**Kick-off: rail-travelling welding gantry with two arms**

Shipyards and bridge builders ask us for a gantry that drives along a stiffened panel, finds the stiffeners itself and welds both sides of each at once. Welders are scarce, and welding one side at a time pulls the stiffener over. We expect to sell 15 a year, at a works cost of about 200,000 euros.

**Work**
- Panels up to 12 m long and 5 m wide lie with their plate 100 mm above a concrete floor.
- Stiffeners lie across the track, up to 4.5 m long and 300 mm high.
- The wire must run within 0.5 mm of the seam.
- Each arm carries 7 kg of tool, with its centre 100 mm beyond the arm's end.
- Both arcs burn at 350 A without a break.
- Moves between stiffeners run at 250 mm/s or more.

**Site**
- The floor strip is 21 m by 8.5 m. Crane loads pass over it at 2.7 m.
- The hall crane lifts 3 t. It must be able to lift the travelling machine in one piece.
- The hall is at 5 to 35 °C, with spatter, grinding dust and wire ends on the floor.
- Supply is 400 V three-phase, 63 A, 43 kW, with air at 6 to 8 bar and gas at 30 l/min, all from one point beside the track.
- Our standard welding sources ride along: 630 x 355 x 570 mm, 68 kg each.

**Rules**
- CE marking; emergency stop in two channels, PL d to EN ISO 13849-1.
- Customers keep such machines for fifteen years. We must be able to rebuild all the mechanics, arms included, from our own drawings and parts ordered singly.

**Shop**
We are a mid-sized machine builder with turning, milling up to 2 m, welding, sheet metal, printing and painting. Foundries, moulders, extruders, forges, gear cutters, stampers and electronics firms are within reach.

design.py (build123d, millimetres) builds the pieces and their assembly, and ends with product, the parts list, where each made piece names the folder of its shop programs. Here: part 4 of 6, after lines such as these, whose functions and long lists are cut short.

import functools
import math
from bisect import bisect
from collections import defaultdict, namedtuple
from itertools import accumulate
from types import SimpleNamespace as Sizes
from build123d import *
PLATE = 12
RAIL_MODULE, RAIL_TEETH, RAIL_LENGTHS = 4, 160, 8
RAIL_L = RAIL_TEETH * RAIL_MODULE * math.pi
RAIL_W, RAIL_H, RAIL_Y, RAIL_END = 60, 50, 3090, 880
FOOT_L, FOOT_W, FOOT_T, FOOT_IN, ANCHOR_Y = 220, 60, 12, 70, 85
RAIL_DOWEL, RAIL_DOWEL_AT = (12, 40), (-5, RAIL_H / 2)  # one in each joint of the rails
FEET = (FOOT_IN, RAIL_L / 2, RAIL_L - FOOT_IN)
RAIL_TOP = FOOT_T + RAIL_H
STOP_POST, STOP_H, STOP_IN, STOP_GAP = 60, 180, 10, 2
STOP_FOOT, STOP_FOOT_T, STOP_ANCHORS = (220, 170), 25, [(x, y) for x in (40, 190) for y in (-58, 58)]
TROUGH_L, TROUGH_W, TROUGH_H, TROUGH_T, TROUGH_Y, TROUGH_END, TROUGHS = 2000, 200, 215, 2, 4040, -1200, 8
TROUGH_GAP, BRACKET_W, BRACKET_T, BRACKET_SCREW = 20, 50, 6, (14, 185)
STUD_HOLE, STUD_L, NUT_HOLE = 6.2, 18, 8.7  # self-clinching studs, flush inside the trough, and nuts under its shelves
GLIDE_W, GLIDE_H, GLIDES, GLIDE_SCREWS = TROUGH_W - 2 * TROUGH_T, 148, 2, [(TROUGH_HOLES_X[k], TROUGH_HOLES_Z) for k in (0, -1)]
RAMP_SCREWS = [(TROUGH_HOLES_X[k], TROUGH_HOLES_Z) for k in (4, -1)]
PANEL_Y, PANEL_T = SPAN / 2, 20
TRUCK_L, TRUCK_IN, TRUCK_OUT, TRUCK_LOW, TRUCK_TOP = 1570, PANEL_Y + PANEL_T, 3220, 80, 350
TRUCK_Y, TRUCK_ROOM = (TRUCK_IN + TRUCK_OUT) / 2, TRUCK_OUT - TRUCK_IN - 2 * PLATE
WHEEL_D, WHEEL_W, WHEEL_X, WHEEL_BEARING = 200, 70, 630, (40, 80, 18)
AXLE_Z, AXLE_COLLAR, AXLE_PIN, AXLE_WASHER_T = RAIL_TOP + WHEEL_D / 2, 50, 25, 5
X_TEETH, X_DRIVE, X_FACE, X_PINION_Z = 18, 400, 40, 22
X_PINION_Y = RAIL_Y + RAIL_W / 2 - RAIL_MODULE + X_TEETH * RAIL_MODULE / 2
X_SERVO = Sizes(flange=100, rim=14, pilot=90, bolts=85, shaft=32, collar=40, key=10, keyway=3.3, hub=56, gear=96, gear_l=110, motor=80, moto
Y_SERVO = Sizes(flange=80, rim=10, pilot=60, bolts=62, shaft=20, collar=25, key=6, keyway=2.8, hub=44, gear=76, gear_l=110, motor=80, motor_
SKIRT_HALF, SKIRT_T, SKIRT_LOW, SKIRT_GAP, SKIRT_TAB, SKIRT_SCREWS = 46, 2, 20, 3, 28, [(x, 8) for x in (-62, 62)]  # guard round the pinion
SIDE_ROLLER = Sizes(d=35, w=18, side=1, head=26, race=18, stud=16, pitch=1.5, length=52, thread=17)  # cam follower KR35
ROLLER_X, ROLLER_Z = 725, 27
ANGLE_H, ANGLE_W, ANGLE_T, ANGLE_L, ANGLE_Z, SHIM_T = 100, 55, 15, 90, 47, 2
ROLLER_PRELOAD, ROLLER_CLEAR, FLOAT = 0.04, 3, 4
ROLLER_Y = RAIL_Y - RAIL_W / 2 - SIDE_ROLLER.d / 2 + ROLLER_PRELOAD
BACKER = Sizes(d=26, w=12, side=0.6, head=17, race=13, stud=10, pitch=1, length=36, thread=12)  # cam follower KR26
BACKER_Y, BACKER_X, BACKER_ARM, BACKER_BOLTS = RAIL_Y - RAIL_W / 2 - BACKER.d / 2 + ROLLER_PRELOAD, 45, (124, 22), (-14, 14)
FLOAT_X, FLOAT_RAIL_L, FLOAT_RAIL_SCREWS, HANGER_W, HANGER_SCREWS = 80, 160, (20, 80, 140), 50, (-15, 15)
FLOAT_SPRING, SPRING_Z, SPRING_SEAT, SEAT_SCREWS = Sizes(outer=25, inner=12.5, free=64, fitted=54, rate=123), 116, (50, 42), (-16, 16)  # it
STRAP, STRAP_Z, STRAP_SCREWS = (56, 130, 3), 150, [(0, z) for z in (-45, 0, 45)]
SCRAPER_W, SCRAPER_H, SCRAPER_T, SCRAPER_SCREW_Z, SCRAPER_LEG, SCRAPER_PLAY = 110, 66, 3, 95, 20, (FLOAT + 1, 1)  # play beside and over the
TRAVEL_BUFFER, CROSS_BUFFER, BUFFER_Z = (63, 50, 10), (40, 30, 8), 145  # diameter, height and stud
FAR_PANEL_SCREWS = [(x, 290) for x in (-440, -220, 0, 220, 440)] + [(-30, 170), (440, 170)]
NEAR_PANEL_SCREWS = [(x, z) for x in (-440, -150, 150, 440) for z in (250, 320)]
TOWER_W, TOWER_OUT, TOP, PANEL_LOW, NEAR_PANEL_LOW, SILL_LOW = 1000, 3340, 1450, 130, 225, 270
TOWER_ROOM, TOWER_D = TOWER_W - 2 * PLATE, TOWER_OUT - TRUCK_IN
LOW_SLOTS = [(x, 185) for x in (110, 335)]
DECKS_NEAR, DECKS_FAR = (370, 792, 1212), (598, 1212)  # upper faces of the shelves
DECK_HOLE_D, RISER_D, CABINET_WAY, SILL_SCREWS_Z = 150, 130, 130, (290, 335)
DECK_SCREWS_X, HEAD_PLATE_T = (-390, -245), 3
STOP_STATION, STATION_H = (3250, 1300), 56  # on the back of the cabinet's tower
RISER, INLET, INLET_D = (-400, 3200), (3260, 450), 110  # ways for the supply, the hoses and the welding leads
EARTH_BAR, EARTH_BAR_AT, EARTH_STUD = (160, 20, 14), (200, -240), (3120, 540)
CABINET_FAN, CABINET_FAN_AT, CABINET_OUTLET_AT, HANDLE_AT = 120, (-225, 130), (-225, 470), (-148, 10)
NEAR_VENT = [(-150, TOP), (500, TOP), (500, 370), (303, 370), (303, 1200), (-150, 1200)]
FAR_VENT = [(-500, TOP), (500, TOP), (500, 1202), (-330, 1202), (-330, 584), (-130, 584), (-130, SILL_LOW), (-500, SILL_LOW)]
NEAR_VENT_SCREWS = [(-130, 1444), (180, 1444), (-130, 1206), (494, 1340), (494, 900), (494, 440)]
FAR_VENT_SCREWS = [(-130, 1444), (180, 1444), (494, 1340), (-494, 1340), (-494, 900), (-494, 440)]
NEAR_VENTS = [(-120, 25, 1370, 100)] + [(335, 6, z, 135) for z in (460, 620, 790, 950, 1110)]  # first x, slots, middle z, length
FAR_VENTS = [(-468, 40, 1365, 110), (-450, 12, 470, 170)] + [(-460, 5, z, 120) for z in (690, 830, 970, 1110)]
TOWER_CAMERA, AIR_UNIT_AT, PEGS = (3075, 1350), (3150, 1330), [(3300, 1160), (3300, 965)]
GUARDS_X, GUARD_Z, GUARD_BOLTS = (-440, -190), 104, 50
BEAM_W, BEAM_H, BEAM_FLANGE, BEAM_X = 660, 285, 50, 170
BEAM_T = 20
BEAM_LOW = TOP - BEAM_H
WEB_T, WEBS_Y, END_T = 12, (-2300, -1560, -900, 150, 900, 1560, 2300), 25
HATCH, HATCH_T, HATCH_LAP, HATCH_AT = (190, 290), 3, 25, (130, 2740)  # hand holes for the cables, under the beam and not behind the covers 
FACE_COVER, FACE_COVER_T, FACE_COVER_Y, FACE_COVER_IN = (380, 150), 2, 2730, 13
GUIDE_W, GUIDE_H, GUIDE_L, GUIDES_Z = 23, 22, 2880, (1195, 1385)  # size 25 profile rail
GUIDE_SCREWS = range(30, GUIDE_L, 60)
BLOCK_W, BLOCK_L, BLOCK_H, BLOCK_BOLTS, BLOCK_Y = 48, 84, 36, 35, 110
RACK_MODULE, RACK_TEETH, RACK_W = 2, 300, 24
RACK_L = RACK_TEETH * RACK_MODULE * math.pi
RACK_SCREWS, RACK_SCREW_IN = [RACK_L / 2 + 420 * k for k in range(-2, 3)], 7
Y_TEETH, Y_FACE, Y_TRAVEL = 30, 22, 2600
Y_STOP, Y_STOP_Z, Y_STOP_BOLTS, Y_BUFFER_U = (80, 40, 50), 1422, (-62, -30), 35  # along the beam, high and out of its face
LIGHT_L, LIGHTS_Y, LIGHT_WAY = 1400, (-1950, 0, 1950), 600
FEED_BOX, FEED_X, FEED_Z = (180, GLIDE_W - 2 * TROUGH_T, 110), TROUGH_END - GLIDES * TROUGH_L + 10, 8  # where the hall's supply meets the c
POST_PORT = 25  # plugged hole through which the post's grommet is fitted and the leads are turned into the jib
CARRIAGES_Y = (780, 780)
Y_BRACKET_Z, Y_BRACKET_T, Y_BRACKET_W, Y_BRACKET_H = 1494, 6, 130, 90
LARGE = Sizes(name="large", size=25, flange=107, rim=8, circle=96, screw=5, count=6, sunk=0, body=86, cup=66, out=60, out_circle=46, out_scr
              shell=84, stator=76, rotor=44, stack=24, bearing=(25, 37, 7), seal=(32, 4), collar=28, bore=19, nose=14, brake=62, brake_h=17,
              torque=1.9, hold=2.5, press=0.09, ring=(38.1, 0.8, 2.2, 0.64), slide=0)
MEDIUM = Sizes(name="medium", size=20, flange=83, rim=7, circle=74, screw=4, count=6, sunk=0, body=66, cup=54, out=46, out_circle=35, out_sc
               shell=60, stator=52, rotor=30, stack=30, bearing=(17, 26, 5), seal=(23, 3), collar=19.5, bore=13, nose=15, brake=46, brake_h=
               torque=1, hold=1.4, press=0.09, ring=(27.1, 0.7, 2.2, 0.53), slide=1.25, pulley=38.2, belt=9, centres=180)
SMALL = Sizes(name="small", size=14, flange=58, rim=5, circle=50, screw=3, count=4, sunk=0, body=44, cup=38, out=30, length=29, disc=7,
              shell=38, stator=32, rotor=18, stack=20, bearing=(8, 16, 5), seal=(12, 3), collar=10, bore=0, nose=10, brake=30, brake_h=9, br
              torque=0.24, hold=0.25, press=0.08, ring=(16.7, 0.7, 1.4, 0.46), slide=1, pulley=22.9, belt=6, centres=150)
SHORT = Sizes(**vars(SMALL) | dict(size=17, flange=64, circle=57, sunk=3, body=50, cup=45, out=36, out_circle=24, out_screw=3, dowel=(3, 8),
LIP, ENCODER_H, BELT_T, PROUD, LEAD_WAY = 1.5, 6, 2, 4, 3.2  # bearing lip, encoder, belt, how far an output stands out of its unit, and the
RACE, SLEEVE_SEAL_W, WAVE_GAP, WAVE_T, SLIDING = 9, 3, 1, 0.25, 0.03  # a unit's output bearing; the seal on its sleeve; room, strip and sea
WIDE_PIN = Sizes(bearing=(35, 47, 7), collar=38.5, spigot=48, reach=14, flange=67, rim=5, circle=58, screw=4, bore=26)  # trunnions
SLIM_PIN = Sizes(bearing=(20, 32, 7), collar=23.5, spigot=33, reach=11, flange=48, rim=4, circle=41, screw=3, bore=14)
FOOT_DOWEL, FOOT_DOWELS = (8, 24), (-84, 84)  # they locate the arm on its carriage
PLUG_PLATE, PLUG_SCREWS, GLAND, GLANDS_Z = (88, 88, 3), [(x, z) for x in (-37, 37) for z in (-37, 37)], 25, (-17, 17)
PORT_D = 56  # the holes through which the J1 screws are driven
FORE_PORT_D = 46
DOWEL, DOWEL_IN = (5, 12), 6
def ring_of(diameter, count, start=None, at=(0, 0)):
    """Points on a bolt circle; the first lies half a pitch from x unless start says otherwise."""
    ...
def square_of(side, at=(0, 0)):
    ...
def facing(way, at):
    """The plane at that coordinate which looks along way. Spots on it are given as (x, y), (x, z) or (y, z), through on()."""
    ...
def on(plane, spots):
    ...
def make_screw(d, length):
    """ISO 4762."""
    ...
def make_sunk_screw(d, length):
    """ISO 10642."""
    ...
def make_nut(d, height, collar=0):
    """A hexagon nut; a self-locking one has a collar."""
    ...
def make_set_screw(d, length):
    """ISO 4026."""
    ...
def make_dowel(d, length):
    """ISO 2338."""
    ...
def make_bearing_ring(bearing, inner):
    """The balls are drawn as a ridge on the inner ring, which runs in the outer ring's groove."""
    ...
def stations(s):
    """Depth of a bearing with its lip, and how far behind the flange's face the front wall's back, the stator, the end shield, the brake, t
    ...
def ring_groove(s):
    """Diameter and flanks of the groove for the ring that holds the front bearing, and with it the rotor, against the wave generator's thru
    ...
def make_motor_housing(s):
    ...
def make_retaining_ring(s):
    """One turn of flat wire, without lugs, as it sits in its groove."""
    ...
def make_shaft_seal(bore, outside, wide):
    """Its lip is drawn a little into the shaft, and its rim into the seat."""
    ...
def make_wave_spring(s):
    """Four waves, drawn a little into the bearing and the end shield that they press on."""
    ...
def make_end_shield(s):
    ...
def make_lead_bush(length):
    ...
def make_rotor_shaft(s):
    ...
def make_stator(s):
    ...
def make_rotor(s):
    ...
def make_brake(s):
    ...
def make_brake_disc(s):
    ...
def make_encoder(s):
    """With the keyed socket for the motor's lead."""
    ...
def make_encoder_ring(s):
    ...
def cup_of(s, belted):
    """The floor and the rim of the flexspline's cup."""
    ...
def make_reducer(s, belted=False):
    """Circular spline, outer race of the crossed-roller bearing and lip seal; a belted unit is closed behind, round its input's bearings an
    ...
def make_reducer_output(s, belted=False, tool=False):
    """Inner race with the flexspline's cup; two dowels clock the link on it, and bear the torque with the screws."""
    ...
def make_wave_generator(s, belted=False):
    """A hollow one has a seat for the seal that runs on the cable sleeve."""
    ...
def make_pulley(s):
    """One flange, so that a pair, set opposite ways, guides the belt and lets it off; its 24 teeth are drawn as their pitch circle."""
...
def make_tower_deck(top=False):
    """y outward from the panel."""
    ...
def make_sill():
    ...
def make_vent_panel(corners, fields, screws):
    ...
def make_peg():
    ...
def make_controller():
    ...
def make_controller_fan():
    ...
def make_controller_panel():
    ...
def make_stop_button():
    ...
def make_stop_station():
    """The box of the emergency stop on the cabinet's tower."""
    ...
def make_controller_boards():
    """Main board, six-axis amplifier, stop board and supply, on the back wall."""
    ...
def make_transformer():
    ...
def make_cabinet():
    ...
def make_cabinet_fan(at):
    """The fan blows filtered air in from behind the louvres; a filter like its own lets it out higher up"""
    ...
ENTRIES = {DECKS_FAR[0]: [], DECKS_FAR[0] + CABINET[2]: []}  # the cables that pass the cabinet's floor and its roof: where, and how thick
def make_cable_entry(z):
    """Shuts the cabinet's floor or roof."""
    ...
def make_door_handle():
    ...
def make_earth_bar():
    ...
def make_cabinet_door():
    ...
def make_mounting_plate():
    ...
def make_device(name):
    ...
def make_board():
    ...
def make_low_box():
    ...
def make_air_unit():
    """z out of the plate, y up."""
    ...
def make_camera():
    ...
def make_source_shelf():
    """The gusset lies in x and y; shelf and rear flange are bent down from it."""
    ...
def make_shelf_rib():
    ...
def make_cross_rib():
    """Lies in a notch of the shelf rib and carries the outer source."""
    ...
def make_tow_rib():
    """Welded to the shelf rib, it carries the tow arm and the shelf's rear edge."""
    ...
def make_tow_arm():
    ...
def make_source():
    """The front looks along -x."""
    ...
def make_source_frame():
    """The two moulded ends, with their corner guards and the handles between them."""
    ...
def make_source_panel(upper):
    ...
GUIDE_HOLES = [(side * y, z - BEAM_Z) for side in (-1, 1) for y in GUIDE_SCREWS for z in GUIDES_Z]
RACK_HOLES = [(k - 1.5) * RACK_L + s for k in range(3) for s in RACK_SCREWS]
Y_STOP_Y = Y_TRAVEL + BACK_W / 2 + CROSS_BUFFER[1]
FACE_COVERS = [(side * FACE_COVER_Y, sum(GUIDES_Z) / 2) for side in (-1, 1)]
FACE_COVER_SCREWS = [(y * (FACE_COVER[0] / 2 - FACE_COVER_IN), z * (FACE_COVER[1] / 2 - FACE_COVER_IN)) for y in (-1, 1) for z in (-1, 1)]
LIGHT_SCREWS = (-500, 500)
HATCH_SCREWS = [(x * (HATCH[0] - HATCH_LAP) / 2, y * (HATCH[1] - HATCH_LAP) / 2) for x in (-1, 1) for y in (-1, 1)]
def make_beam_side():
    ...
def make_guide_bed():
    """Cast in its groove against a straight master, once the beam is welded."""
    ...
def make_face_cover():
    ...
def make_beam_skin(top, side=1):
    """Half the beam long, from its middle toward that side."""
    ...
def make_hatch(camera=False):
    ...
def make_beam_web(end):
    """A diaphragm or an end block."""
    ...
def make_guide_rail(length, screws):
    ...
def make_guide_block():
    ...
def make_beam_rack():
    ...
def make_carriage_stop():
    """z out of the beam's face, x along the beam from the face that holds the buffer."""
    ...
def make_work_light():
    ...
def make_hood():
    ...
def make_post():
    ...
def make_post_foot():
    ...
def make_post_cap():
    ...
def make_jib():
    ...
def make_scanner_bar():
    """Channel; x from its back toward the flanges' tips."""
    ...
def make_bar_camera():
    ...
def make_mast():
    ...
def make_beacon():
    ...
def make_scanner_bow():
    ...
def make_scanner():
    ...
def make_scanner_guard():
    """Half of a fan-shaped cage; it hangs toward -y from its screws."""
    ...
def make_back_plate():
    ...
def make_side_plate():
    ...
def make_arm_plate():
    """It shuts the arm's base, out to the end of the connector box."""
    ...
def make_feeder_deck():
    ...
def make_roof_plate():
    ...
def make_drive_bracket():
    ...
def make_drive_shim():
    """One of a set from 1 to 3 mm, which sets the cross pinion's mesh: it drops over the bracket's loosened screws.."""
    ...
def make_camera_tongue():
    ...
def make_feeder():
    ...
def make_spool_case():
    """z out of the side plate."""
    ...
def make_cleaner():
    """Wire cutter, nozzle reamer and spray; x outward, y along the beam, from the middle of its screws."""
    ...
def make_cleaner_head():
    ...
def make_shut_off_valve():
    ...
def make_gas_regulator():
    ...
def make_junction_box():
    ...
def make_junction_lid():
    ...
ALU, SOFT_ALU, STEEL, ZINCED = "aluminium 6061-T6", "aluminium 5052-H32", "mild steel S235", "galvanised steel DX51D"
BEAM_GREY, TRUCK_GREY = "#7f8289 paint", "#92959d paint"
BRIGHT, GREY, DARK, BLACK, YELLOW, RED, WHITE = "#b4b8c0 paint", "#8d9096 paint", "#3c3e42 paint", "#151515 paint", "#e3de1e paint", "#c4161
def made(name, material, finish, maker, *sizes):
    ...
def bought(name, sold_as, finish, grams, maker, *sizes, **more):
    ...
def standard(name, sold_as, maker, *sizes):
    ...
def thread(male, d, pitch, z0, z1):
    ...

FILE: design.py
made("Pinion guard", "steel DC01", DARK, make_pinion_guard)
made("Drive hanger", STEEL, "blackened steel", make_drive_hanger)
made("Backing arm", "structural steel S355", "blackened steel", make_backing_arm)
made("Backing packer", STEEL, "blackened steel", make_backing_arm, True)
made("Spring seat", STEEL, "blackened steel", make_spring_seat)
bought("Float spring", f"die spring ISO 10243 {FLOAT_SPRING.outer} x {FLOAT_SPRING.free}, {FLOAT_SPRING.rate} N/mm", RED, 85, make_float_spring, material="spring steel")
made("Wheel", "alloy steel 42CrMo4", "blackened steel", make_wheel)
made("Axle", "steel C45", "blackened steel", make_axle)
made("Wheel spacer", ALU, "aluminium", make_wheel_spacer)
bought("Wheel bearing inner", "sealed ball bearing 6208", "steel", 120, make_bearing_ring, WHEEL_BEARING, True)
bought("Wheel bearing outer", "sealed ball bearing 6208", "steel", 250, make_bearing_ring, WHEEL_BEARING, False)
bought("Axle washer", "hardened clamping washer DIN 6340 13", "blackened steel", 32, make_axle_washer)
made("Roller bracket", "structural steel S355", "blackened steel", make_roller_bracket)
made("Roller shim", "stainless steel 304", "stainless steel", make_roller_shim, SHIM_T)
made("Roller spacer", STEEL, "blackened steel", make_roller_shim, SHIM_T + ROLLER_CLEAR)
for kind, tyre, s, grams in (("Roller", "Side roller", SIDE_ROLLER, 170), ("Backer", "Backing roller", BACKER, 60)):
    bought(f"{kind} stud", f"cam follower KR{s.d}", "steel", 0.47 * grams, make_roller_stud, s, threads=[thread(True, s.stud, s.pitch, s.length - s.thread, s.length)])
    bought(tyre, f"cam follower KR{s.d}", "steel", 0.53 * grams, make_roller, s)
    bought(f"{kind} nut", f"thin nut ISO 8675 M{s.stud} x {s.pitch}", "zinc steel", 0.1 * grams, make_nut, s.stud, s.stud / 2, threads=[thread(False, s.stud, s.pitch, 0, s.stud / 2)])
made("Scraper", "brass C260", "brass", make_scraper)
for axis, sizes, grams in (("Travel", TRAVEL_BUFFER, 200), ("Cross", CROSS_BUFFER, 60)):
    bought(f"{axis} buffer", "rubber buffer {} x {} with M{} stud".format(*sizes), "black rubber", grams, make_buffer, *sizes, tapped=True)
for axis, s, gearbox, grams, reach, module, teeth, face in (
        ("Travel", X_SERVO, "35:1 planetary gearbox size 100", 11000, DRIVE_TOP - X_PINION_Z, RAIL_MODULE, X_TEETH, X_FACE),
        ("Cross", Y_SERVO, "10:1 angled planetary gearbox size 80", 6500, Y_BRACKET_Z + Y_BRACKET_T - TOP - 2, RACK_MODULE, Y_TEETH, Y_FACE)):
    sold_as = f"servo motor 750 W 230 V with brake, absolute encoder and {gearbox}"
    bought(f"{axis} servo", sold_as, "#2c3a48 paint", grams, make_servo, s, s is Y_SERVO, tapped=s is Y_SERVO)
    bought(f"{axis} servo shaft", sold_as, "steel", s.shaft ** 2, make_servo_shaft, s, reach, face + HUB_H)
    made(f"{axis} pinion", "case-hardening steel 16MnCr5", "steel", make_pinion, s, module, teeth, face)
bought("Safety scanner", "safety laser scanner 24 V 4 W", "#e0d22a plastic", 700, make_safety_scanner, tapped=True)
made("Controller tower panel", ALU, "aluminium", make_tower_panel, True)
made("Cabinet tower panel", ALU, "aluminium", make_tower_panel, False)
made("Head plate", ALU, "aluminium", make_head_plate)
bought("Slot grommet", "oval rubber grommet 115 x 55", "black rubber", 30, make_slot_grommet, material="rubber EPDM")
made("Controller tower front", ALU, "aluminium", make_tower_cheek, True, True)
made("Controller tower back", ALU, "aluminium", make_tower_cheek, True, False)
made("Cabinet tower front", ALU, "aluminium", make_tower_cheek, False, True)
made("Cabinet tower back", ALU, "aluminium", make_tower_cheek, False, False)
made("Tower deck", ALU, "aluminium", make_tower_deck)
made("Tower top", ALU, "aluminium", make_tower_deck, True)
made("Sill", ALU, "aluminium", make_sill)

made("Controller vent panel", SOFT_ALU, GREY, make_vent_panel, NEAR_VENT, NEAR_VENTS, NEAR_VENT_SCREWS)
made("Cabinet vent panel", SOFT_ALU, BRIGHT, make_vent_panel, FAR_VENT, FAR_VENTS, FAR_VENT_SCREWS)
bought("Peg", "cable peg M8", "steel", 150, make_peg, tapped=True)
CONTROLLER_IS = "six-axis robot controller 200 V 1.6 kW"
bought("Controller", CONTROLLER_IS, WHITE, 22000, make_controller, tapped=True)
bought("Controller fan", CONTROLLER_IS, "#55585c plastic", 500, make_controller_fan)
bought("Controller panel", CONTROLLER_IS, DARK, 600, make_controller_panel)
bought("Stop button", CONTROLLER_IS, "#d8401c plastic", 80, make_stop_button)
STATION_IS = "emergency stop station, two contacts, with reset button"
bought("Stop station", STATION_IS, "#e3c81e plastic", 180, make_stop_station, tapped=True)
bought("Station button", STATION_IS, "#d8401c plastic", 80, make_stop_button)
bought("Controller boards", CONTROLLER_IS, "#1f6b3a plastic", 16800, make_controller_boards)
bought("Transformer", "transformer 400 V to 200 V, 3 kVA", "#9a9a96 paint", 45000, make_transformer, tapped=True)
CABINET_IS, DOOR_IS = "steel enclosure 800 x 600 x 300 with filter fan 24 V 5 W and outlet filter", "enclosure door 400 x 600"
bought("Cabinet", CABINET_IS, WHITE, 24000, make_cabinet, tapped=True)
bought("Cabinet fan", CABINET_IS, "#55585c plastic", 300, make_cabinet_fan, CABINET_FAN_AT)
bought("Cabinet outlet", CABINET_IS, "#55585c plastic", 120, make_cabinet_fan, CABINET_OUTLET_AT)
for name, z in zip(("Floor entry", "Roof entry"), ENTRIES):
    bought(name, f"membrane cable entry {CABINET_WAY}, IP54", "grey rubber", 60, make_cable_entry, z, material="rubber EPDM")
bought("Cabinet door", DOOR_IS, WHITE, 4500, make_cabinet_door)
bought("Door handle", DOOR_IS, "#dcdcd8 plastic", 40, make_door_handle)
bought("Earth bar", "brass earth bar, 12 ways", "brass", 350, make_earth_bar, tapped=True)
made("Mounting plate", ZINCED, "zinc steel", make_mounting_plate)
for name, sold_as, grams in (("Servo amplifier", "servo amplifier 230 V 750 W, 18 A peak, with brake output and safe torque off", 1500), ("Industrial PC", "fanless industrial PC 24 V 60 W with network switch and I/O", 3000),
                             ("Power supply", "power supply 400 V to 24 V 20 A", 1500), ("Safety controller", "two-channel safety controller 24 V 5 W, with 2 A outputs", 600),
                             ("Contactor", "contactor 400 V 65 A with mirror contacts, coil 24 V with varistor", 900), ("Main switch", "main switch and circuit breaker 400 V 63 A", 700),
                             ("Source breaker", "circuit breaker 400 V 32 A, three poles", 380), ("Branch breaker", "circuit breaker 400 V 16 A, three poles", 380),
                             ("Fuse module", "electronic fuse module 24 V, eight ways of 2 to 6 A", 200)):
    bought(name, sold_as, "#5a5e66 plastic", grams, make_device, name, tapped=True)
bought("Terminal box", "steel terminal box 600 x 380 x 120 with terminals", WHITE, 14000, make_low_box, tapped=True)
bought("Air unit", "compressed-air filter, regulator and dump valve 24 V", "#c9ccd0 plastic", 1500, make_air_unit, tapped=True)
bought("Camera", "network dome camera 24 V 5 W", "#dcdce4 plastic", 500, make_camera, tapped=True)
made("Source shelf", STEEL, BLACK, make_source_shelf)
made("Shelf rib", STEEL, TRUCK_GREY, make_shelf_rib)
made("Cross rib", STEEL, TRUCK_GREY, make_cross_rib)
made("Tow rib", STEEL, TRUCK_GREY, make_tow_rib)
made("Tow arm", STEEL, DARK, make_tow_arm)
SOURCE_IS = "MIG/MAG welding source 400 V, 450 A"
bought("Welding source", SOURCE_IS, RED, 62000, make_source, tapped=True)
bought("Source frame", SOURCE_IS, "#26272a plastic", 4500, make_source_frame)
bought("Source controls", SOURCE_IS, "#aab0b8 plastic", 500, make_source_panel, True)
bought("Source terminals", SOURCE_IS, "#c4c6c8 paint", 1000, make_source_panel, False)
made("Beam side", "aluminium 6063-T6", BEAM_GREY, make_beam_side)
made("Bottom skin", ALU, BEAM_GREY, make_beam_skin, False)
made("Far top skin", ALU, BEAM_GREY, make_beam_skin, True, 1)
made("Near top skin", ALU, BEAM_GREY, make_beam_skin, True, -1)
made("Hatch", SOFT_ALU, BEAM_GREY, make_hatch)
made("Camera hatch", SOFT_ALU, BEAM_GREY, make_hatch, True)
made("Face cover", SOFT_ALU, BEAM_GREY, make_face_cover)
made("Diaphragm", ALU, BEAM_GREY, make_beam_web, False)
made("Beam end", ALU, BEAM_GREY, make_beam_web, True)
bought("Guide bed", "steel-filled epoxy casting resin, for levelling", "#55585c plastic", 1100, make_guide_bed, material="resin")
bought("Guide rail", "profile rail linear guide size 25", "#5c5e60 paint", 9200, make_guide_rail, GUIDE_L, GUIDE_SCREWS)
bought("Float rail", "profile rail linear guide size 25", "#5c5e60 paint", 510, make_guide_rail, FLOAT_RAIL_L, FLOAT_RAIL_SCREWS)
bought("Guide block", "profile rail linear guide size 25", "steel", 510, make_guide_block, tapped=True)
bought("Beam rack", "gear rack module 2, 24 x 24, hardened", "blackened steel", 7700, make_beam_rack, material="steel C45")
made("Carriage stop", ALU, "aluminium", make_carriage_stop)
bought("Work light", "LED machine light 24 V 30 W", "#e8eef8 plastic", 1600, make_work_light)
bought("Beam chain", "energy chain 110 x 44, R 140", "#4a4c50 plastic", 15000, make_beam_chain, material="PA6-GF30")
bought("Chain end", "energy chain end bracket 110 x 44 with strain relief and steel thread inserts", "#4a4c50 plastic", 300, make_chain_end, material="PA6-GF30", tapped=True)
made("Hood", "steel DC01", BLACK, make_hood)
made("Post", STEEL, BLACK, make_post)
bought("Post plug", f"rubber sealing plug {POST_PORT}", "black rubber", 4, make_port_plug, POST_PORT, 2, material="rubber NBR")
made("Post foot", STEEL, BLACK, make_post_foot)
made("Post cap", STEEL, BLACK, make_post_cap)
made("Jib", STEEL, BLACK, make_jib)
made("Scanner bar", STEEL, BLACK, make_scanner_bar)
made("Mast", STEEL, BLACK, make_mast)
bought("Bar camera", "network dome camera 24 V 5 W, on a neck", "#dcdce4 plastic", 550, make_bar_camera, tapped=True)
bought("Beacon", "LED signal lamp 24 V 2 W, green", "#4fc84f plastic", 180, make_beacon, tapped=True)
made("Scanner bow", SOFT_ALU, "#c8c8c6 paint", make_scanner_bow)
bought("Scanner", "laser line scanner 24 V 22 W", "#5f8496 paint", 3700, make_scanner, tapped=True)
made("Scanner guard", SOFT_ALU, "#585b60 paint", make_scanner_guard)
for name, maker in (("Back plate", make_back_plate), ("Side plate", make_side_plate), ("Arm plate", make_arm_plate), ("Feeder deck", make_feeder_deck), ("Roof plate", make_roof_plate),
                    ("Camera tongue", make_camera_tongue)):
    made(name, ALU, DARK, maker)
made("Drive bracket", STEEL, DARK, make_drive_bracket)
made("Drive shim", "stainless steel 304", "stainless steel", make_drive_shim)
bought("Wire feeder", "four-roll wire feeder 42 V 200 W on insulating feet", RED, 6000, make_feeder, tapped=True)
bought("Spool case", "insulated spool case with braked hub and 15 kg of wire", "#2e3032 plastic", 17000, make_spool_case, tapped=True)
bought("Torch cleaner", "pneumatic torch cleaning station 24 V", "#ee7a72 paint", 8000, make_cleaner, tapped=True)
bought("Cleaner head", "pneumatic torch cleaning station 24 V", "#b9c2dc paint", 1500, make_cleaner_head)
bought("Shut-off valve", "lockable air shut-off valve", "#d81e14 plastic", 400, make_shut_off_valve, tapped=True)
bought("Gas regulator", "shielding-gas flow regulator with valve 24 V", "#1c2260 paint", 1300, make_gas_regulator, tapped=True)
bought("Junction box", "aluminium enclosure 200 x 190 x 90", GREY, 1900, make_junction_box, tapped=True)
bought("Junction lid", "enclosure lid 200 x 190", GREY, 600, make_junction_lid)
made("Valve board", "FR4", "green", make_board)
for name, maker in (("Arm base", make_arm_base), ("Shoulder", make_shoulder), ("Upper arm", make_upper_arm), ("Elbow", make_elbow), ("Forearm", make_forearm), ("Wrist", make_wrist)):
    made(name, "aluminium A356", DARK if name == "Arm base" else YELLOW, maker)
for name, maker in (("Shoulder cover", make_shoulder_cover), ("Shoulder harness cover", make_shoulder_harness_cover), ("Belt cover", make_belt_cover), ("Neck cover", make_neck_cover),
                    ("Elbow cover", make_elbow_cover), ("Forearm cover", make_forearm_cover)):
    made(name, "ABS V0", YELLOW, maker)
made("Connector plate", ALU, DARK, make_connector_plate)
bought("Connector", "keyed circular connector M25 x 1.5", "nickel", 110, make_connector, threads=[thread(True, GLAND, 1.5, 0, -12)])
bought("Connector nut", "lock nut M25 x 1.5", "nickel", 8, make_connector_nut, threads=[thread(False, GLAND, 1.5, 0, 5)])
bought("Shoulder plug", "rubber sealing plug 56", "#e3de1e rubber", 15, make_port_plug, PORT_D, material="rubber NBR")
bought("Forearm plug", "rubber sealing plug 46", "#e3de1e rubber", 10, make_port_plug, FORE_PORT_D, material="rubber NBR")
for s, watts, number, grams in ((LARGE, 600, 6805, (500, 170, 340)), (MEDIUM, 300, 6803, (290, 95, 180)), (SMALL, 100, 688, (75, 27, 45))):
    kind = s.name.capitalize()
    made(f"{kind} motor housing", ALU, "aluminium", make_motor_housing, s)
    made(f"{kind} end shield", ALU, "aluminium", make_end_shield, s)
    made(f"{kind} rotor shaft", "steel C45", "steel", make_rotor_shaft, s)
    bought(f"{kind} stator", f"frameless servo motor {s.stator} x {s.stack}, 200 V {watts} W, {s.torque} N m", "copper", grams[0], make_stator, s)
    bought(f"{kind} rotor", f"frameless servo motor {s.stator} x {s.stack}, 200 V {watts} W, {s.torque} N m", "steel", grams[1], make_rotor, s)
    standard(f"{kind} bearing inner", f"BEARING {number}", make_bearing_ring, s.bearing, True)
    standard(f"{kind} bearing outer", f"BEARING {number}", make_bearing_ring, s.bearing, False)
    bought(f"{kind} retaining ring", f"spiral retaining ring, light series, for a bore of {s.bearing[1]}", "steel", s.bearing[1] ** 2 / 1200, make_retaining_ring, s, material="spring steel", flexible=True)
    bought(f"{kind} wave spring", f"wave spring washer for a bearing of {s.bearing[1]}", "blackened steel", s.bearing[1] / 100, make_wave_spring, s, material="spring steel", flexible=True)
    bought(f"{kind} shaft seal", "rotary shaft seal {} x {} x {}".format(s.bearing[0], *s.seal), "#6b4a3a rubber", s.seal[0] / 10, make_shaft_seal, s.bearing[0], *s.seal, material="rubber FKM")
    bought(f"{kind} brake", f"spring-applied brake {s.brake}, 24 V 6 W, {s.hold} N m", "blackened steel", 0.85 * grams[2], make_brake, s)
    bought(f"{kind} brake disc", f"spring-applied brake {s.brake}, 24 V 6 W, {s.hold} N m", "steel", 0.15 * grams[2], make_brake_disc, s)
    bought(f"{kind} encoder", f"absolute multi-turn encoder kit {s.brake}, 5 V", "#1f6b3a plastic", 0.1 * grams[2], make_encoder, s)
    bought(f"{kind} encoder ring", f"absolute multi-turn encoder kit {s.brake}, 5 V", "steel", 0.05 * grams[2], make_encoder_ring, s)
    if s.sleeve:
        made(f"{kind} cable sleeve", "stainless steel 304", "stainless steel", make_cable_sleeve, s)
    if s is not LARGE:
        bought(f"{kind} pulley", f"timing pulley 24 teeth, {s.belt} wide", "aluminium", s.pulley * s.belt / 12, make_pulley, s)
        bought(f"{kind} belt", f"timing belt {round(2 * s.centres + math.pi * s.pulley)} x {s.belt}", "black rubber", 1.5 * s.belt, make_belt, s, material="rubber CR")
for unit, s, belted, grams in (("Large", LARGE, False, (900, 330, 270)), ("J3", MEDIUM, True, (450, 185, 300)), ("J4", MEDIUM, False, (430, 175, 250)), ("J5", SHORT, True, (130, 90, 50)),
                               ("J6", SMALL, False, (135, 125, 80))):
    sold_as = f"strain wave reducer size {s.size} with crossed-roller bearing and lip seals" + (", input shaft" if belted else ", hollow" if s.sleeve else ", tool flange")
    bought(f"{unit} reducer", sold_as, YELLOW if s is SMALL else "blackened steel", grams[0], make_reducer, s, belted)
    bought(f"{unit} reducer output", sold_as, "steel", grams[1], make_reducer_output, s, belted, s is SMALL, tapped=True)
    bought(f"{unit} wave generator", sold_as, "steel", grams[2], make_wave_generator, s, belted)
    if s.sleeve and not belted:
        bought(f"{unit} sleeve seal", sold_as, "#6b4a3a rubber", 1, make_shaft_seal, s.sleeve, s.bearing[0] - 1, SLEEVE_SEAL_W, material="rubber FKM")
for length in (stations(LARGE).wall, stations(SMALL).wall):
    bought(f"Lead bush {length}", f"silicone grommet sleeve for a 2.5 lead, {length} long", "grey rubber", 0.1, make_lead_bush, length, material="silicone")
made("Drive flange", "aluminium 7075-T6", "aluminium", make_drive_flange)
for kind, t, number, grams in (("Wide", WIDE_PIN, 6807, 30), ("Slim", SLIM_PIN, 6804, 18)):
    made(f"{kind} trunnion", "aluminium 7075-T6", "aluminium", make_trunnion, t)
    bought(f"{kind} liner", f"flanged nylon cable bush for a {t.bore} mm hole", "white plastic", t.bore / 10, make_liner, t, material="PA6")
    bought(f"{kind} bearing inner", f"sealed ball bearing {number}", "steel", 0.35 * grams, make_bearing_ring, t.bearing, True)
    bought(f"{kind} bearing outer", f"sealed ball bearing {number}", "steel", 0.65 * grams, make_bearing_ring, t.bearing, False)
made("Insulator", "phenolic laminate", "#77797c plastic", make_insulator)
made("Torch plate", ALU, DARK, make_torch_plate)
made("Torch cheek", ALU, DARK, make_torch_cheek)
bought("Torch", "MIG/MAG machine torch 450 A with clamp block", "#2a2b2e plastic", 650, make_torch, tapped=True)
bought("Gas nozzle", "gas nozzle with contact tip 1.2", "nickel", 120, make_gas_nozzle, tapped=True)
bought("Seam sensor", "laser distance sensor 24 V 2 W", "#c5dcb4 paint", 280, make_seam_sensor, tapped=True)
standard("Nut M6", "ISO7040 M6", make_nut, 6, 5.2, 1.8)
standard("Clinch nut", "CLINCH M6", make_clinch_nut)
standard("Nut M10", "ISO4032 M10", make_nut, 10, 8.4)
DOWELS = {DOWEL: "Dowel", **{size: "Dowel {}x{}".format(*size) for size in (SHORT.dowel, LARGE.dowel, FOOT_DOWEL, RAIL_DOWEL)}}
for size, name in DOWELS.items():
    standard(name, "ISO2338 {}x{}".format(*size), make_dowel, *size)
standard("Set screw", "ISO4026 M5x10", make_set_screw, 5, 10)

# ================================================================ Where the copies stand, in the order of assembly
PLACES, BODIES = defaultdict(list), defaultdict(list)
JOINS, JOINTS, COUPLES, FOLLOWERS, SPRINGS, DRIVES, STOPS, TOOLS, MOUNTED, ORDER, GROUPS = ([] for _ in range(11))
FRAMES, MOTORS = {}, []
X, Y, Z = Vector(1, 0, 0), Vector(0, 1, 0), Vector(0, 0, 1)
HERE = Location()


def spot_of(place, point=(0, 0, 0)):
    return [round(v, 3) for v in (place * Pos(*point)).position]


def way_of(place, way=Z):
    return [round(v, 5) for v in (place * Pos(*way)).position - place.position]


def copy_of(name, place, body):
    PLACES[name].append(place)
    BODIES[body].append(f"{name}-{len(PLACES[name])}")
    return BODIES[body][-1]


def step(steps, copies, way, travel):
    steps.append({"put": list(copies), "from": list(way), "travel": travel} if steps else {"put": list(copies)})


def put(steps, name, place, body, way=Z, travel=100, join=None):
    """One copy as a step; join is (the other copy, how)."""
    new = copy_of(name, place, body)
    step(steps, [new], way, travel)
    if join:
        JOINS.append([new, *join])
    return new


def put_unit(steps, parts, place, way=Z, travel=100):
    """The parts of one bought unit, as (name, body)."""
    new = [copy_of(name, place, body) for name, body in parts]
    step(steps, new, way, travel)
    return new


def put_group(steps, name, inner, way, travel):
    GROUPS.append({"group": name, "steps": inner})
    step(steps, ["@" + name], way, travel)


def screws(steps, body, d, length, plane, spots, frame=HERE, flush=False):
    """Cap screws whose heads bear on the plane, or countersunk ones that lie flush with it."""
    name, places = f"{'Sunk screw' if flush else 'Screw'} M{d}x{length}", [frame * place for place in on(plane, spots)]
    standard(name, f"ISO{10642 if flush else 4762} M{d}x{length}", make_sunk_screw if flush else make_screw, d, length)
    step(steps, [copy_of(name, place, body) for place in places], way_of(places[0]), length + 2)


def pressed(steps, name, places, body, seat, travel):
    """Copies that are pressed into one seat, against their z."""
    new = [copy_of(name, place, body) for place in places]
    step(steps, new, way_of(places[0]), travel)
    JOINS.extend([one, seat, "press"] for one in new)


def dowels(steps, size, frame, spots, body, seat, plane=Plane.XY):
    """Pressed half their length into the plane."""
    pressed(steps, DOWELS[size], [frame * place for place in on(plane.offset(-size[1] / 2), spots)], body, seat, size[1] + 2)


def grommet(steps, d, place, body, wall):
    put(steps, f"Grommet {d}", place, body, way_of(place), 10, (wall, "press"))


def hinge(name, on_body, moves, place, **more):
    JOINTS.append({"name": name, "type": "hinge", "on": on_body, "moves": moves, "at": spot_of(place), "axis": way_of(place), **more})


def along(axis, side):
    return ("+" if side > 0 else "-") + axis


def upright(side, y, t=PLATE):
    """A plate across y, from y outward on that side."""
    return Pos(0, max(side * y, side * (y + t)), 0) * Plane.XZ.location


def crosswise(side, x, y, t=PLATE):
    """A plate from x to x + t, whose own x runs outward on that side."""
    return Plane((x + t * (side < 0), side * y, 0), (0, side, 0), (side, 0, 0)).location


def level(side, x, y, z, t=PLATE):
    """A plate from z to z + t, whose own y runs outward on that side."""
    return Plane((x, side * y, z + t * (side < 0)), (1, 0, 0), (0, 0, side)).location


def in_mesh(centre, toward, gap_at, module, teeth):
    """A pinion on an upright axis, turned so that a tooth points into the rack's gap at gap_at."""
    slide = Z.cross(toward).dot(Vector(gap_at) - Vector(centre))
    return Pos(*centre) * Rot(0, 0, math.degrees(math.atan2(toward.Y, toward.X) + slide / (module * teeth / 2)) % (360 / teeth))


def pinion_drive(steps, axis, s, seat, turned, low, face, on_body, spin):
    """Servo, its screws, and the keyed pinion; seat is the servo's mounting face, and turned the same."""
    case, shaft = copy_of(f"{axis} servo", seat, on_body), copy_of(f"{axis} servo shaft", turned, spin)
    step(steps, [case, shaft], Z, 90)
    d, length, heads = (8, 25, facing("+z", s.rim)) if s is X_SERVO else (6, 16, facing("-z", -Y_BRACKET_T))
    screws(steps, on_body, d, length, heads, square_of(s.bolts), seat)
    hub = turned * Pos(0, 0, low - turned.position.Z)
    pinion = put(steps, f"{axis} pinion", hub, spin, -Z, 70)
    put(steps, "Set screw", hub * on(facing("+x", key_top(s) + 10), [(0, face + HUB_H / 2)])[0], spin, way_of(hub, X), 14)
    hinge(spin, on_body, spin, hub)
    return case, shaft, pinion


# ---- Track; the floor anchors and jack screws of the mounted pieces aren't drawn
RAILS, END_STOPS = defaultdict(list), {}
for side in (1, -1):
    for k in range(RAIL_LENGTHS):
        place = Pos(RAIL_END - (k + (side > 0)) * RAIL_L, side * RAIL_Y, FOOT_T) * Rot(0, 0, 90 - 90 * side)
        steps = []
        RAILS[side].append(put(steps, "Rack rail", place, "track"))
        feet = [copy_of("Rail foot", place * Pos(x, 0, -FOOT_T), "track") for x in FEET]
        step(steps, feet, -Z, 20)
        screws(steps, "track", 10, 30, facing("-z", -FOOT_T), [(x, 0) for x in FEET], place, True)
        if k != (RAIL_LENGTHS - 1 if side > 0 else 0):
            dowels(steps, RAIL_DOWEL, place, [RAIL_DOWEL_AT], "track", RAILS[side][-1], facing("-x", 0))
        put_group(ORDER, f"rail {len(PLACES['Rack rail'])}", steps, -X, 100)
        MOUNTED += feet
    for end, x in ((1, RAIL_END + STOP_GAP), (-1, RAIL_START - STOP_GAP)):
        place = Pos(x, side * RAIL_Y, 0) * Rot(0, 0, 90 - 90 * end)
        MOUNTED.append(put(ORDER, "Stop foot", place, "track", Z, 60))
        END_STOPS[side, end] = put(ORDER, "End stop", place * Pos(STOP_IN, 0, STOP_FOOT_T), "track", Z, 60, (MOUNTED[-1], "weld"))
for k in range(TROUGHS + 1):
    MOUNTED += [put(ORDER, "Trough bracket", Pos(TROUGH_END - k * TROUGH_L, TROUGH_Y, 0) * Rot(0, 0, turn), "track", Z, 250) for turn in (0, 180)]
for k in range(TROUGHS):
    place = Pos(TROUGH_END - (k + 0.5) * TROUGH_L, TROUGH_Y, 0)
    steps = []
    for half in (place, place * Rot(0, 0, 180)):
        wall = put(steps, "Trough side", half, "track", way_of(half, Y), 30)
        studs = [copy_of("Clinch stud", half * spot, "track") for spot in on(facing("+y", GLIDE_W / 2), TROUGH_STUDS)]
        step(steps, studs, way_of(half, -Y), STUD_L + 2)
        JOINS += [[stud, wall, "press"] for stud in studs]
    if k <= GLIDES:
        name, seat, spots = ("Glide ramp", RAMP_AT, RAMP_SCREWS) if k == GLIDES else ("Glide shelf", Pos(0, 0, TROUGH_T), GLIDE_SCREWS)
        inner, boxed = [], k == GLIDES - 1
        shelf = put(inner, name, place * seat, "track")
        for side in (1, -1):
            pressed(inner, "Clinch nut", [place * spot for spot in on(facing(along("y", -side), side * (GLIDE_W / 2 - TROUGH_T)), spots[boxed:])], "track", shelf, 10)
        put_group(steps, f"glide {k + 1}", inner, Z, 250)
        if boxed:
            put(steps, "Feed box", Pos(FEED_X, TROUGH_Y, FEED_Z), "track", -X, FEED_BOX[0] + 20)
        for side in (1, -1):
            screws(steps, "track", 6, 12, facing(along("y", side), side * TROUGH_W / 2), spots, place)
    put_group(ORDER, f"trough {k + 1}", steps, Z, 250)
    for side in (1, -1):
        face = facing(along("y", side), side * (TROUGH_W / 2 + BRACKET_T))
        step(ORDER, [copy_of("Nut M6", place * spot, "track") for spot in on(face, TROUGH_STUDS)], face.z_dir, 15)
JOINTS.append({"name": "travel", "type": "slide", "on": "track", "moves": "portal", "at": [0, RAIL_Y, RAIL_TOP], "axis": [1, 0, 0], "range": X_RANGE, "lifts_off": True})  # it stands on its rails by its weight


# ---- Trucks and towers
def cam_follower(steps, kind, tyre, place, nut_z, on_body, spin):
    new = put_unit(steps, [(f"{kind} stud", on_body), (tyre, spin)], place, -Z, 40)[1]
    put(steps, f"{kind} nut", place * Pos(0, 0, nut_z - place.position.Z), on_body, Z, 20)
    hinge(spin, on_body, spin, place * Pos(0, 0, 7))
    return new


def floating_parts(steps, side, drive):
    """What the controller truck's drive plate carries besides its servo: guides, backing rollers and the spring's seat. Gives the rollers."""
    middle, seat_y = Pos(X_DRIVE, side * TRUCK_Y, 0), TRUCK_Y + SEAT_OFF
    for x in (-FLOAT_X, FLOAT_X):
        rail = middle * Pos(x, 0, DRIVE_TOP) * Rot(0, 0, 90)
        put(steps, "Float rail", rail * Pos(-FLOAT_RAIL_L / 2, 0, 0), drive, Z, 30)
        screws(steps, drive, 6, 25, facing("+z", GUIDE_H - 9), [(y - FLOAT_RAIL_L / 2, 0) for y in FLOAT_RAIL_SCREWS], rail)
        put(steps, "Guide block", rail, "portal", Y, FLOAT_RAIL_L)
        put(steps, "Drive hanger", middle * Pos(x, 0, DRIVE_TOP + BLOCK_H), "portal", Z, 20)
        screws(steps, "portal", 6, 20, facing("+z", BLOCK_H + PLATE), square_of(BLOCK_BOLTS), rail)
    inner, arm_at = [], Pos(X_DRIVE, side * BACKER_Y, TRUCK_LOW - 2 * PLATE)
    put(inner, "Backing arm", arm_at, drive)
    tyres = [cam_follower(inner, "Backer", "Backing roller", arm_at * Pos(x, 0, -BACKER.w - 2 * BACKER.side), TRUCK_LOW - PLATE, drive, f"{word} backing roller") for word, x in (("front", -BACKER_X), ("back", BACKER_X))]
    put(inner, "Backing packer", arm_at * Pos(0, 0, PLATE), drive, Z, 20)
    put_group(steps, "backing rollers", inner, -Z, 30)
    screws(steps, drive, 8, 35, facing("+z", 3 * PLATE), [(x, 0) for x in BACKER_BOLTS], arm_at)
    put(steps, "Spring seat", Pos(X_DRIVE, 0, 0) * upright(side, seat_y - PLATE / 2), drive, Z, 30)
    screws(steps, drive, 6, 25, facing("-z", TRUCK_LOW), [(X_DRIVE + x, side * seat_y) for x in SEAT_SCREWS])
    screws(steps, drive, 6, 10, facing(along("y", -side), side * (seat_y - PLATE / 2)), [(X_DRIVE, SPRING_Z)])
    return tyres

def truck(side, name):
    steps, out, inner_face, outer_face = [], Y * side, facing(along("y", -side), side * TRUCK_IN), facing(along("y", side), side * TRUCK_OUT)
    guided, inside = side > 0, facing(along("y", side), side * (TRUCK_IN + PLATE))
    drive, side_screws = ("portal", TRUCK_SCREWS + DRIVE_SCREWS) if guided else (f"{name} drive", TRUCK_SCREWS + HANGER_ENDS)
    walls = [put(steps, f"{name.capitalize()} truck side", upright(side, TRUCK_IN), "portal")]
    if guided:
        for x in GUARDS_X:
            put(steps, "Safety scanner", on(inner_face, [(x, GUARD_Z)])[0], "portal", -out, 30)
        screws(steps, "portal", 6, 20, inside, GUARD_SCREWS)
    else:
        put(steps, "Truck strap", Pos(0, 0, STRAP_Z) * upright(side, TRUCK_IN - STRAP[2], STRAP[2]), "portal", -out, 20)
        screws(steps, "portal", 6, 12, inner_face.offset(STRAP[2]), [(x, STRAP_Z + z) for x, z in STRAP_SCREWS])
        screws(steps, "portal", 6, 10, inside, [(X_DRIVE, SPRING_Z)])
        place = on(inside, [(X_DRIVE, SPRING_Z)])[0]
        SPRINGS.append({"copy": put(steps, "Float spring", place, "portal", out, 20), "from": ["portal", spot_of(place)], "to": [drive, spot_of(place, (0, 0, FLOAT_SPRING.fitted))]})
    for end, place in zip(("front", "back"), on(inside, AXLES)):
        wheel, inner, down = f"{name} {end} wheel", [], -out
        axle = put(inner, "Axle", place, "portal")
        rings = [("Wheel bearing inner", "portal"), ("Wheel bearing outer", wheel)]
        first = put_unit(inner, rings, place * Pos(0, 0, WHEEL_IN + WHEEL_W - WHEEL_BEARING[2]), down, 130)
        tread = put(inner, "Wheel", place * Pos(0, 0, WHEEL_IN), wheel, down, 130)
        second = put_unit(inner, rings, place * Pos(0, 0, WHEEL_IN), down, 70)
        put(inner, "Wheel spacer", place, "portal", down, 50)
        JOINS.extend([ring, seat, "press"] for pair in (first, second) for ring, seat in zip(pair, (axle, tread)))
        put_group(steps, wheel, inner, out, 30)
        hinge(wheel, "portal", wheel, place * Pos(0, 0, WHEEL_IN + WHEEL_W / 2))
        COUPLES.append({"follows": wheel, "drive": "travel", "between": [tread, RAILS[side][0]], "friction": True})
    inner, spin = [], f"{name} pinion"
    plate = put(inner, "Drive plate" if guided else "Floating plate", level(side, X_DRIVE, TRUCK_Y, TRUCK_LOW), drive)
    tyres = [] if guided else floating_parts(inner, side, drive)
    centre = (X_DRIVE, side * X_PINION_Y, DRIVE_TOP)
    case, shaft, pinion = pinion_drive(inner, "Travel", X_SERVO, Pos(*centre), in_mesh(centre, -out, (RAIL_END, 0, 0), RAIL_MODULE, X_TEETH), X_PINION_Z, X_FACE, drive, spin)
    skirt = Pos(*centre) * Pos(0, 0, -PLATE) * Rot(0, 0, 90 - 90 * side)
    put(inner, "Pinion guard", skirt, drive, -Z, 70)
    screws(inner, drive, 6, 12, facing("-z", -SKIRT_T), SKIRT_SCREWS, skirt)
    COUPLES.append({"follows": spin, "drive": "travel", "ratio": -side * 360 / (math.pi * RAIL_MODULE * X_TEETH), "between": [pinion, RAILS[side][0]]})
    DRIVES.append({"joint": "travel", "by": [case, shaft], "rated": 2100, "peak": 4400, "speed": 310, "brake": True})  # one in each truck; the amplifiers keep them in step
    put_group(steps, f"{name} drive unit", inner, out, 30)
    for x in (-TRUCK_L / 2, END_X):
        put(steps, "Truck end", crosswise(side, x, TRUCK_Y), "portal", out, 200)
    put(steps, "Truck lid", level(side, 0, TRUCK_Y, TRUCK_TOP - PLATE), "portal", Z, 100)
    screws(steps, "portal", 6, 25, inner_face, side_screws)
    walls.append(put(steps, "Truck outer side" if guided else "Controller outer side", upright(side, TRUCK_OUT - PLATE), "portal", out, 30))
    screws(steps, "portal", 6, 25, outer_face, side_screws)
    if not guided:
        JOINTS.append({"name": "float", "type": "slide", "on": "portal", "moves": drive, "at": [X_DRIVE, side * TRUCK_Y, DRIVE_TOP + GUIDE_H], "axis": list(out), "range": [-FLOAT, FLOAT]})
        STOPS.extend({"joint": "float", "at": at, "between": [plate, wall]} for at, wall in zip((-FLOAT, FLOAT), walls))
        FOLLOWERS.append({"joint": "float", "between": [tyres[0], *RAILS[side]], "toward": 1})
        COUPLES.extend({"follows": f"{word} backing roller", "drive": "travel", "between": [tyre, RAILS[side][0]], "friction": True} for word, tyre in zip(("front", "back"), tyres))
    for face in (inner_face, outer_face):
        step(steps, [copy_of("Axle washer", place, "portal") for place in on(face, AXLES)], face.z_dir, 10)
        screws(steps, "portal", 12, 25, face.offset(AXLE_WASHER_T), AXLES)
    clear = ROLLER_CLEAR * (not guided)
    for end, word in ((-1, "front"), (1, "back")):
        roller, inner, shim = f"{name} {word} roller", [], SHIM_T + clear
        put(steps, "Roller shim" if guided else "Roller spacer", Pos(end * ROLLER_X, 0, 0) * upright(side, TRUCK_IN - shim, shim), "portal", -out, 20)
        put(inner, "Roller bracket", Pos(end * ROLLER_X, side * (TRUCK_IN - shim), ANGLE_Z) * Rot(0, 0, 90 - 90 * side), "portal")
        tyre = cam_follower(inner, "Roller", "Side roller", Pos(end * ROLLER_X, side * (ROLLER_Y - clear), ROLLER_Z), ANGLE_Z + ANGLE_T, "portal", roller)
        put_group(steps, roller, inner, -Z, 110)
        if guided:
            COUPLES.append({"follows": roller, "drive": "travel", "between": [tyre, RAILS[side][0]], "friction": True})
        face = facing(along("x", end), end * TRUCK_L / 2)
        put(steps, "Scraper", crosswise(side, end * (TRUCK_L + SCRAPER_T) / 2 - SCRAPER_T / 2, TRUCK_Y, SCRAPER_T), "portal", X * end, 20)
        screws(steps, "portal", 6, 12, face.offset(SCRAPER_T), [(side * (TRUCK_Y + y), z) for y, z in SCRAPER_SCREWS])
        buffer = put(steps, "Travel buffer", on(face, [(side * RAIL_Y, BUFFER_Z)])[0], "portal", X * end, 20)
        STOPS.append({"joint": "travel", "at": X_RANGE[end > 0], "between": [buffer, END_STOPS[side, end]]})
    screws(steps, "portal", 8, 30, inner_face.offset(ANGLE_T + SHIM_T + clear), ROLLER_SCREWS)
    put_group(ORDER, f"{name} truck", steps, Z, 100)


def tower(side, name):
    near, out, panel_face = side < 0, Y * side, facing(along("y", -side), side * PANEL_Y)
    outward = lambda spots: [(side * y, z) for y, z in spots]
    decks, ends = DECKS_NEAR if near else DECKS_FAR, [facing(along("x", end), end * TOWER_W / 2) for end in (-1, 1)]
    panel = put(ORDER, f"{name} tower panel", upright(side, PANEL_Y, PANEL_T), "portal", -out, 50)
    screws(ORDER, "portal", 8, 30, panel_face, NEAR_PANEL_SCREWS if near else FAR_PANEL_SCREWS)
    if not near:
        put(ORDER, "Slot grommet", on(panel_face, LOW_SLOTS)[0], "portal", -out, 40, (panel, "press"))
    steps = []
    cheek = put(steps, f"{name} tower front", crosswise(side, -TOWER_W / 2, TRUCK_IN), "portal")
    if near:
        put(steps, "Camera", on(ends[0], outward([TOWER_CAMERA]))[0], "portal", -X, 20)
    else:
        put(steps, "Air unit", on(ends[0], outward([AIR_UNIT_AT]))[0] * Rot(0, 0, 180), "portal", -X, 20)
        grommet(steps, INLET_D, on(ends[0], [INLET])[0], "portal", cheek)
        screws(steps, "portal", 6, 10, facing("+x", -TOWER_ROOM / 2), [EARTH_STUD])
    screws(steps, "portal", 5, 20, facing("+x", -TOWER_ROOM / 2), outward(pair_at(TOWER_CAMERA if near else AIR_UNIT_AT)))
    for z in (*decks, TOP):
        put(steps, "Tower top" if z == TOP else "Tower deck", level(side, 0, TRUCK_IN, z - PLATE), "portal", X, 30)
    if near:
        put(steps, "Sill", upright(side, TOWER_OUT - PLATE), "portal", out, 30)
    screws(steps, "portal", 6, 25, ends[0], outward(deck_screws(decks) + SILL_SCREWS * near))
    put(steps, f"{name} tower back", crosswise(side, TOWER_ROOM / 2, TRUCK_IN), "portal", X, 30)
    screws(steps, "portal", 6, 25, ends[1], outward(deck_screws(decks) + SILL_SCREWS * near))
    if near:
        step(steps, [copy_of("Peg", place, "portal") for place in on(ends[1], outward(PEGS))], X, 20)
    else:
        place = on(ends[1], [STOP_STATION])[0]
        step(steps, [copy_of("Stop station", place, "portal"), copy_of("Station button", place * Pos(0, 0, STATION_H), "portal")], X, 20)
        screws(steps, "portal", 5, 20, facing("-x", TOWER_ROOM / 2), pair_at(STOP_STATION))
    put_group(ORDER, f"{name} tower", steps, Z, 1200)
    plain, faced = panel_screws(near)
    screws(ORDER, "portal", 6, 35, panel_face, plain)
    put(ORDER, "Head plate", upright(side, PANEL_Y - HEAD_PLATE_T, HEAD_PLATE_T), "portal", -out, 20)
    screws(ORDER, "portal", 6, 40, panel_face.offset(HEAD_PLATE_T), faced)
    screws(ORDER, "portal", 5, 30, panel_face, BEHIND_BEAM, flush=True)


for side, name in ((1, "Cabinet"), (-1, "Controller")):
    truck(side, name.lower())
    tower(side, name)

# ---- Beam: MIG-welded in a jig, drilled and painted, then fitted out. No mill here takes 6 m, so the guides' seats are cast true in levelling compound
# The guides are clocked to a straight-edge in their holes' play, with a block across each joint; the racks are set to the guides in the same way
BEAM = Pos(BEAM_X, 0, 0)
FACES = [Pos(BEAM_X + side * BEAM_W / 2, 0, 0) * Rot(0, 0, 90 - 90 * side) for side in (-1, 1)]
steps = []
sides = [put(steps, "Beam side", FACES[0] * Pos(0, 0, BEAM_Z), "portal")]
webs = [put(steps, "Diaphragm", BEAM * Pos(0, y + WEB_T / 2, BEAM_Z) * Plane.XZ.location, "portal", X, 60, (sides[0], "weld")) for y in WEBS_Y]
webs += [put(steps, "Beam end", BEAM * Pos(0, 0, BEAM_Z) * upright(side, PANEL_Y - END_T, END_T), "portal", X, 60, (sides[0], "weld")) for side in (1, -1)]
sides.append(put(steps, "Beam side", FACES[1] * Pos(0, 0, BEAM_Z), "portal", X, 60))
JOINS += [[web, sides[1], "weld"] for web in webs]
for name, place, way in (("Bottom skin", Pos(0, 0, BEAM_LOW), -Z), ("Bottom skin", Pos(0, 0, BEAM_LOW) * Rot(0, 0, 180), -Z), ("Far top skin", Pos(0, 0, TOP - BEAM_T), Z), ("Near top skin", Pos(0, 0, TOP - BEAM_T), Z)):
    skin = put(steps, name, BEAM * place, "portal", way, 30)
    JOINS += [[skin, one, "weld"] for one in sides]
JOINS += [["Bottom skin-1", "Bottom skin-2", "weld"], ["Far top skin-1", "Near top skin-1", "weld"]]
hatches, inner = [BEAM * Rot(0, 0, turn) * Pos(*HATCH_AT, BEAM_LOW - HATCH_T) for turn in (0, 180)], []
put(steps, "Hatch", hatches[0], "portal", -Z, 20)
put(inner, "Camera hatch", hatches[1], "portal")
put(inner, "Camera", hatches[1] * Rot(180, 0, 0), "portal", -Z, 20)
screws(inner, "portal", 5, 12, facing("+z", HATCH_T), PAIR, hatches[1])
put_group(steps, "beam camera", inner, -Z, 30)
for place in hatches:
    screws(steps, "portal", 6, 12, facing("-z", 0), HATCH_SCREWS, place)
for y in LIGHTS_Y:
    put(steps, "Work light", BEAM * Pos(0, y, BEAM_LOW) * Rot(0, 180, 0), "portal", -Z, 30)
screws(steps, "portal", 6, 20, facing("-z", BEAM_LOW - 8), [(BEAM_X, at + y) for at in LIGHTS_Y for y in LIGHT_SCREWS])
RACKS, Y_BUFFERS = {}, {}
for name, face, side, y, channel in zip(("front", "rear"), FACES, (-1, 1), CARRIAGES_Y, sides):
    out, wall = way_of(face, X), facing("+x", 0)
    for z in GUIDES_Z:
        bed = copy_of("Guide bed", face * on(wall, [(0, z)])[0], "portal")
        steps.append({"put": [bed], "in_place": "poured"})
        JOINS.append([bed, channel, "glue"])
        for start in (-GUIDE_L, 0):
            put(steps, "Guide rail", face * on(wall, [(start, z)])[0], "portal", out, 40)
    screws(steps, "portal", 6, 30, wall.offset(GUIDE_H - 9), [(v, BEAM_Z + z) for v, z in GUIDE_HOLES], face)
    for at in (y - BLOCK_Y, y + BLOCK_Y):
        step(steps, [copy_of("Guide block", face * place, f"{name} carriage") for place in on(wall, [(side * at, z) for z in GUIDES_Z])], Y, GUIDE_L + BLOCK_L - at)
    for place in on(wall, FACE_COVERS):
        put(steps, "Face cover", face * place, "portal", out, 30)
        screws(steps, "portal", 5, 12, facing("+z", FACE_COVER_T), FACE_COVER_SCREWS, face * place)
    racks = [put(steps, "Beam rack", face * Pos(0, (k - 1.5) * RACK_L, TOP) * Rot(0, 0, 90), "portal", Z, 40) for k in range(3)]
    RACKS[name] = racks[int(side * y / RACK_L + 1.5)]
    screws(steps, "portal", 6, 30, facing("+z", TOP + RACK_W - 7), [(-RACK_SCREW_IN, v) for v in RACK_HOLES], face)
    for end in (-1, 1):
        place = face * on(wall, [(end * Y_STOP_Y, Y_STOP_Z)])[0] * Rot(0, 0, 90 + 90 * end)
        put(steps, "Carriage stop", place, "portal", out, 30)
        screws(steps, "portal", 8, 65, facing("+z", Y_STOP[2]), [(x, 0) for x in Y_STOP_BOLTS], place)
        Y_BUFFERS[name, end * side] = put(steps, "Cross buffer", place * on(facing("+x", 0), [(0, Y_BUFFER_U)])[0], "portal", way_of(place, X), 20)
put_group(ORDER, "beam", steps, Z, 400)
for side in (1, -1):
    screws(ORDER, "portal", 16, 45, facing(along("y", side), side * TRUCK_IN), TOWER_BOLTS)


# ---- Arms
def motor(s, place, still, spin):
    """The steps that build a motor, its shaft, and the stator and rotor that drive."""
    at, kind, steps, up = stations(s), s.name.capitalize(), [], Vector(way_of(place))
    behind = lambda z: place * Pos(0, 0, -z)
    rings = [(f"{kind} bearing inner", spin), (f"{kind} bearing outer", still)]
    housing = put(steps, f"{kind} motor housing", place, still)
    front = put_unit(steps, rings, behind(at.wall), -up, at.shield + 5)
    put(steps, f"{kind} retaining ring", place * Pos(0, 0, ring_groove(s)[1]), still, -up, at.shield + 5, (housing, "snap"))
    shaft = put(steps, f"{kind} rotor shaft", place, spin, -up, at.shield + s.nose + 6)
    stator, rotor = put_unit(steps, [(f"{kind} stator", still), (f"{kind} rotor", spin)], behind(at.stator), -up, at.end)
    back = put_unit(steps, rings, behind(at.brake - LIP - WAVE_GAP), -up, at.end - at.shield + 3)
    put(steps, f"{kind} wave spring", behind(at.brake - LIP), still, -up, at.end - at.shield + 2)
    shield = put(steps, f"{kind} end shield", behind(at.shield), still, -up, at.end - at.shield + 2, (housing, "press"))
    put(steps, f"Lead bush {at.wall}", behind(at.shield) * Pos(s.brake_circle / 2, 0, 0), still, -up, at.wall + 2, (shield, "press"))
    disc = put_unit(steps, [(f"{kind} brake", still), (f"{kind} brake disc", spin)], behind(at.brake), -up, at.end - at.brake + 2)[1]
    ring = put_unit(steps, [(f"{kind} encoder", still), (f"{kind} encoder ring", spin)], behind(at.encoder), -up, ENCODER_H + 2)[1]
    screws(steps, still, s.brake_screw, 30 if s.brake_screw == 3 else 20, facing("-z", -at.end), ring_of(s.brake_circle, 3), place)
    JOINS.extend([[front[0], shaft, "press"], [front[1], housing, "press"], [back[0], shaft, "press"], [stator, housing, "glue"], [rotor, shaft, "glue"], [disc, shaft, "press"], [ring, shaft, "glue"]])
    hinge(spin, still, spin, place)
    MOTORS.append((s, place, still))
    return steps, housing, shaft, [stator, rotor]


def direct_drive(steps, joint, unit, s, place, turned, still, driven, ratio, rating):
    """Motor, shaft seal and reducer in line, screwed into their seat; place is the output face, and turned the same, turned as the link is. Gives the output."""
    spin, kind, up, flange_at = f"{joint} rotor", s.name.capitalize(), way_of(place), place * Pos(0, 0, -s.length)
    inner, housing, shaft, by = motor(s, flange_at, still, spin)
    put(inner, f"{kind} shaft seal", flange_at * Pos(0, 0, -1), still, up, s.nose + 4, (housing, "press"))
    parts = [copy_of(f"{unit} reducer", place, still), output := copy_of(f"{unit} reducer output", turned, driven), wave := copy_of(f"{unit} wave generator", place, spin)]
    if s.sleeve:
        parts.append(copy_of(f"{unit} sleeve seal", place * Pos(0, 0, cup_of(s, False)[0] - 1 - SLEEVE_SEAL_W), spin))
    step(inner, parts, up, 30)
    JOINS.append([wave, shaft, "press"])
    if s.sleeve:
        put(inner, f"{kind} cable sleeve", place, driven, up, 125, (output, "glue"))
    put_group(steps, f"{joint} drive", inner, up, 140)
    screws(steps, still, s.screw, {5: 25, 4: 20, 3: 16}[s.screw], facing("+z", s.rim), ring_of(s.circle, s.count), flange_at)
    COUPLES.append({"follows": spin, "drive": joint, "ratio": ratio, "between": [wave, output], "unit": True})
    DRIVES.append({"joint": joint, "by": by, "rated": rating[0], "peak": rating[1], "speed": rating[2], "brake": True})
    return output


def trunnion(steps, kind, t, z, fork, link, frame, seat):
    """The bearing in the link's -z face, and the hollow pin from the cheek into it; frame has its origin on the axis."""
    down = way_of(frame, -Z)
    inner, outer = put_unit(steps, [(f"{kind} bearing inner", fork), (f"{kind} bearing outer", link)], frame * Pos(0, 0, -z), down, 50)
    place = frame * facing("-z", -z - t.reach).location
    pin = put(steps, f"{kind} trunnion", place, fork, down, 50)
    screws(steps, fork, t.screw, 4 * t.screw, facing("+z", t.rim), ring_of(t.circle, 4), place)
    put(steps, f"{kind} liner", place * Pos(0, 0, t.rim), fork, down, 40, (pin, "press"))
    JOINS.extend([[inner, pin, "press"], [outer, seat, "press"]])
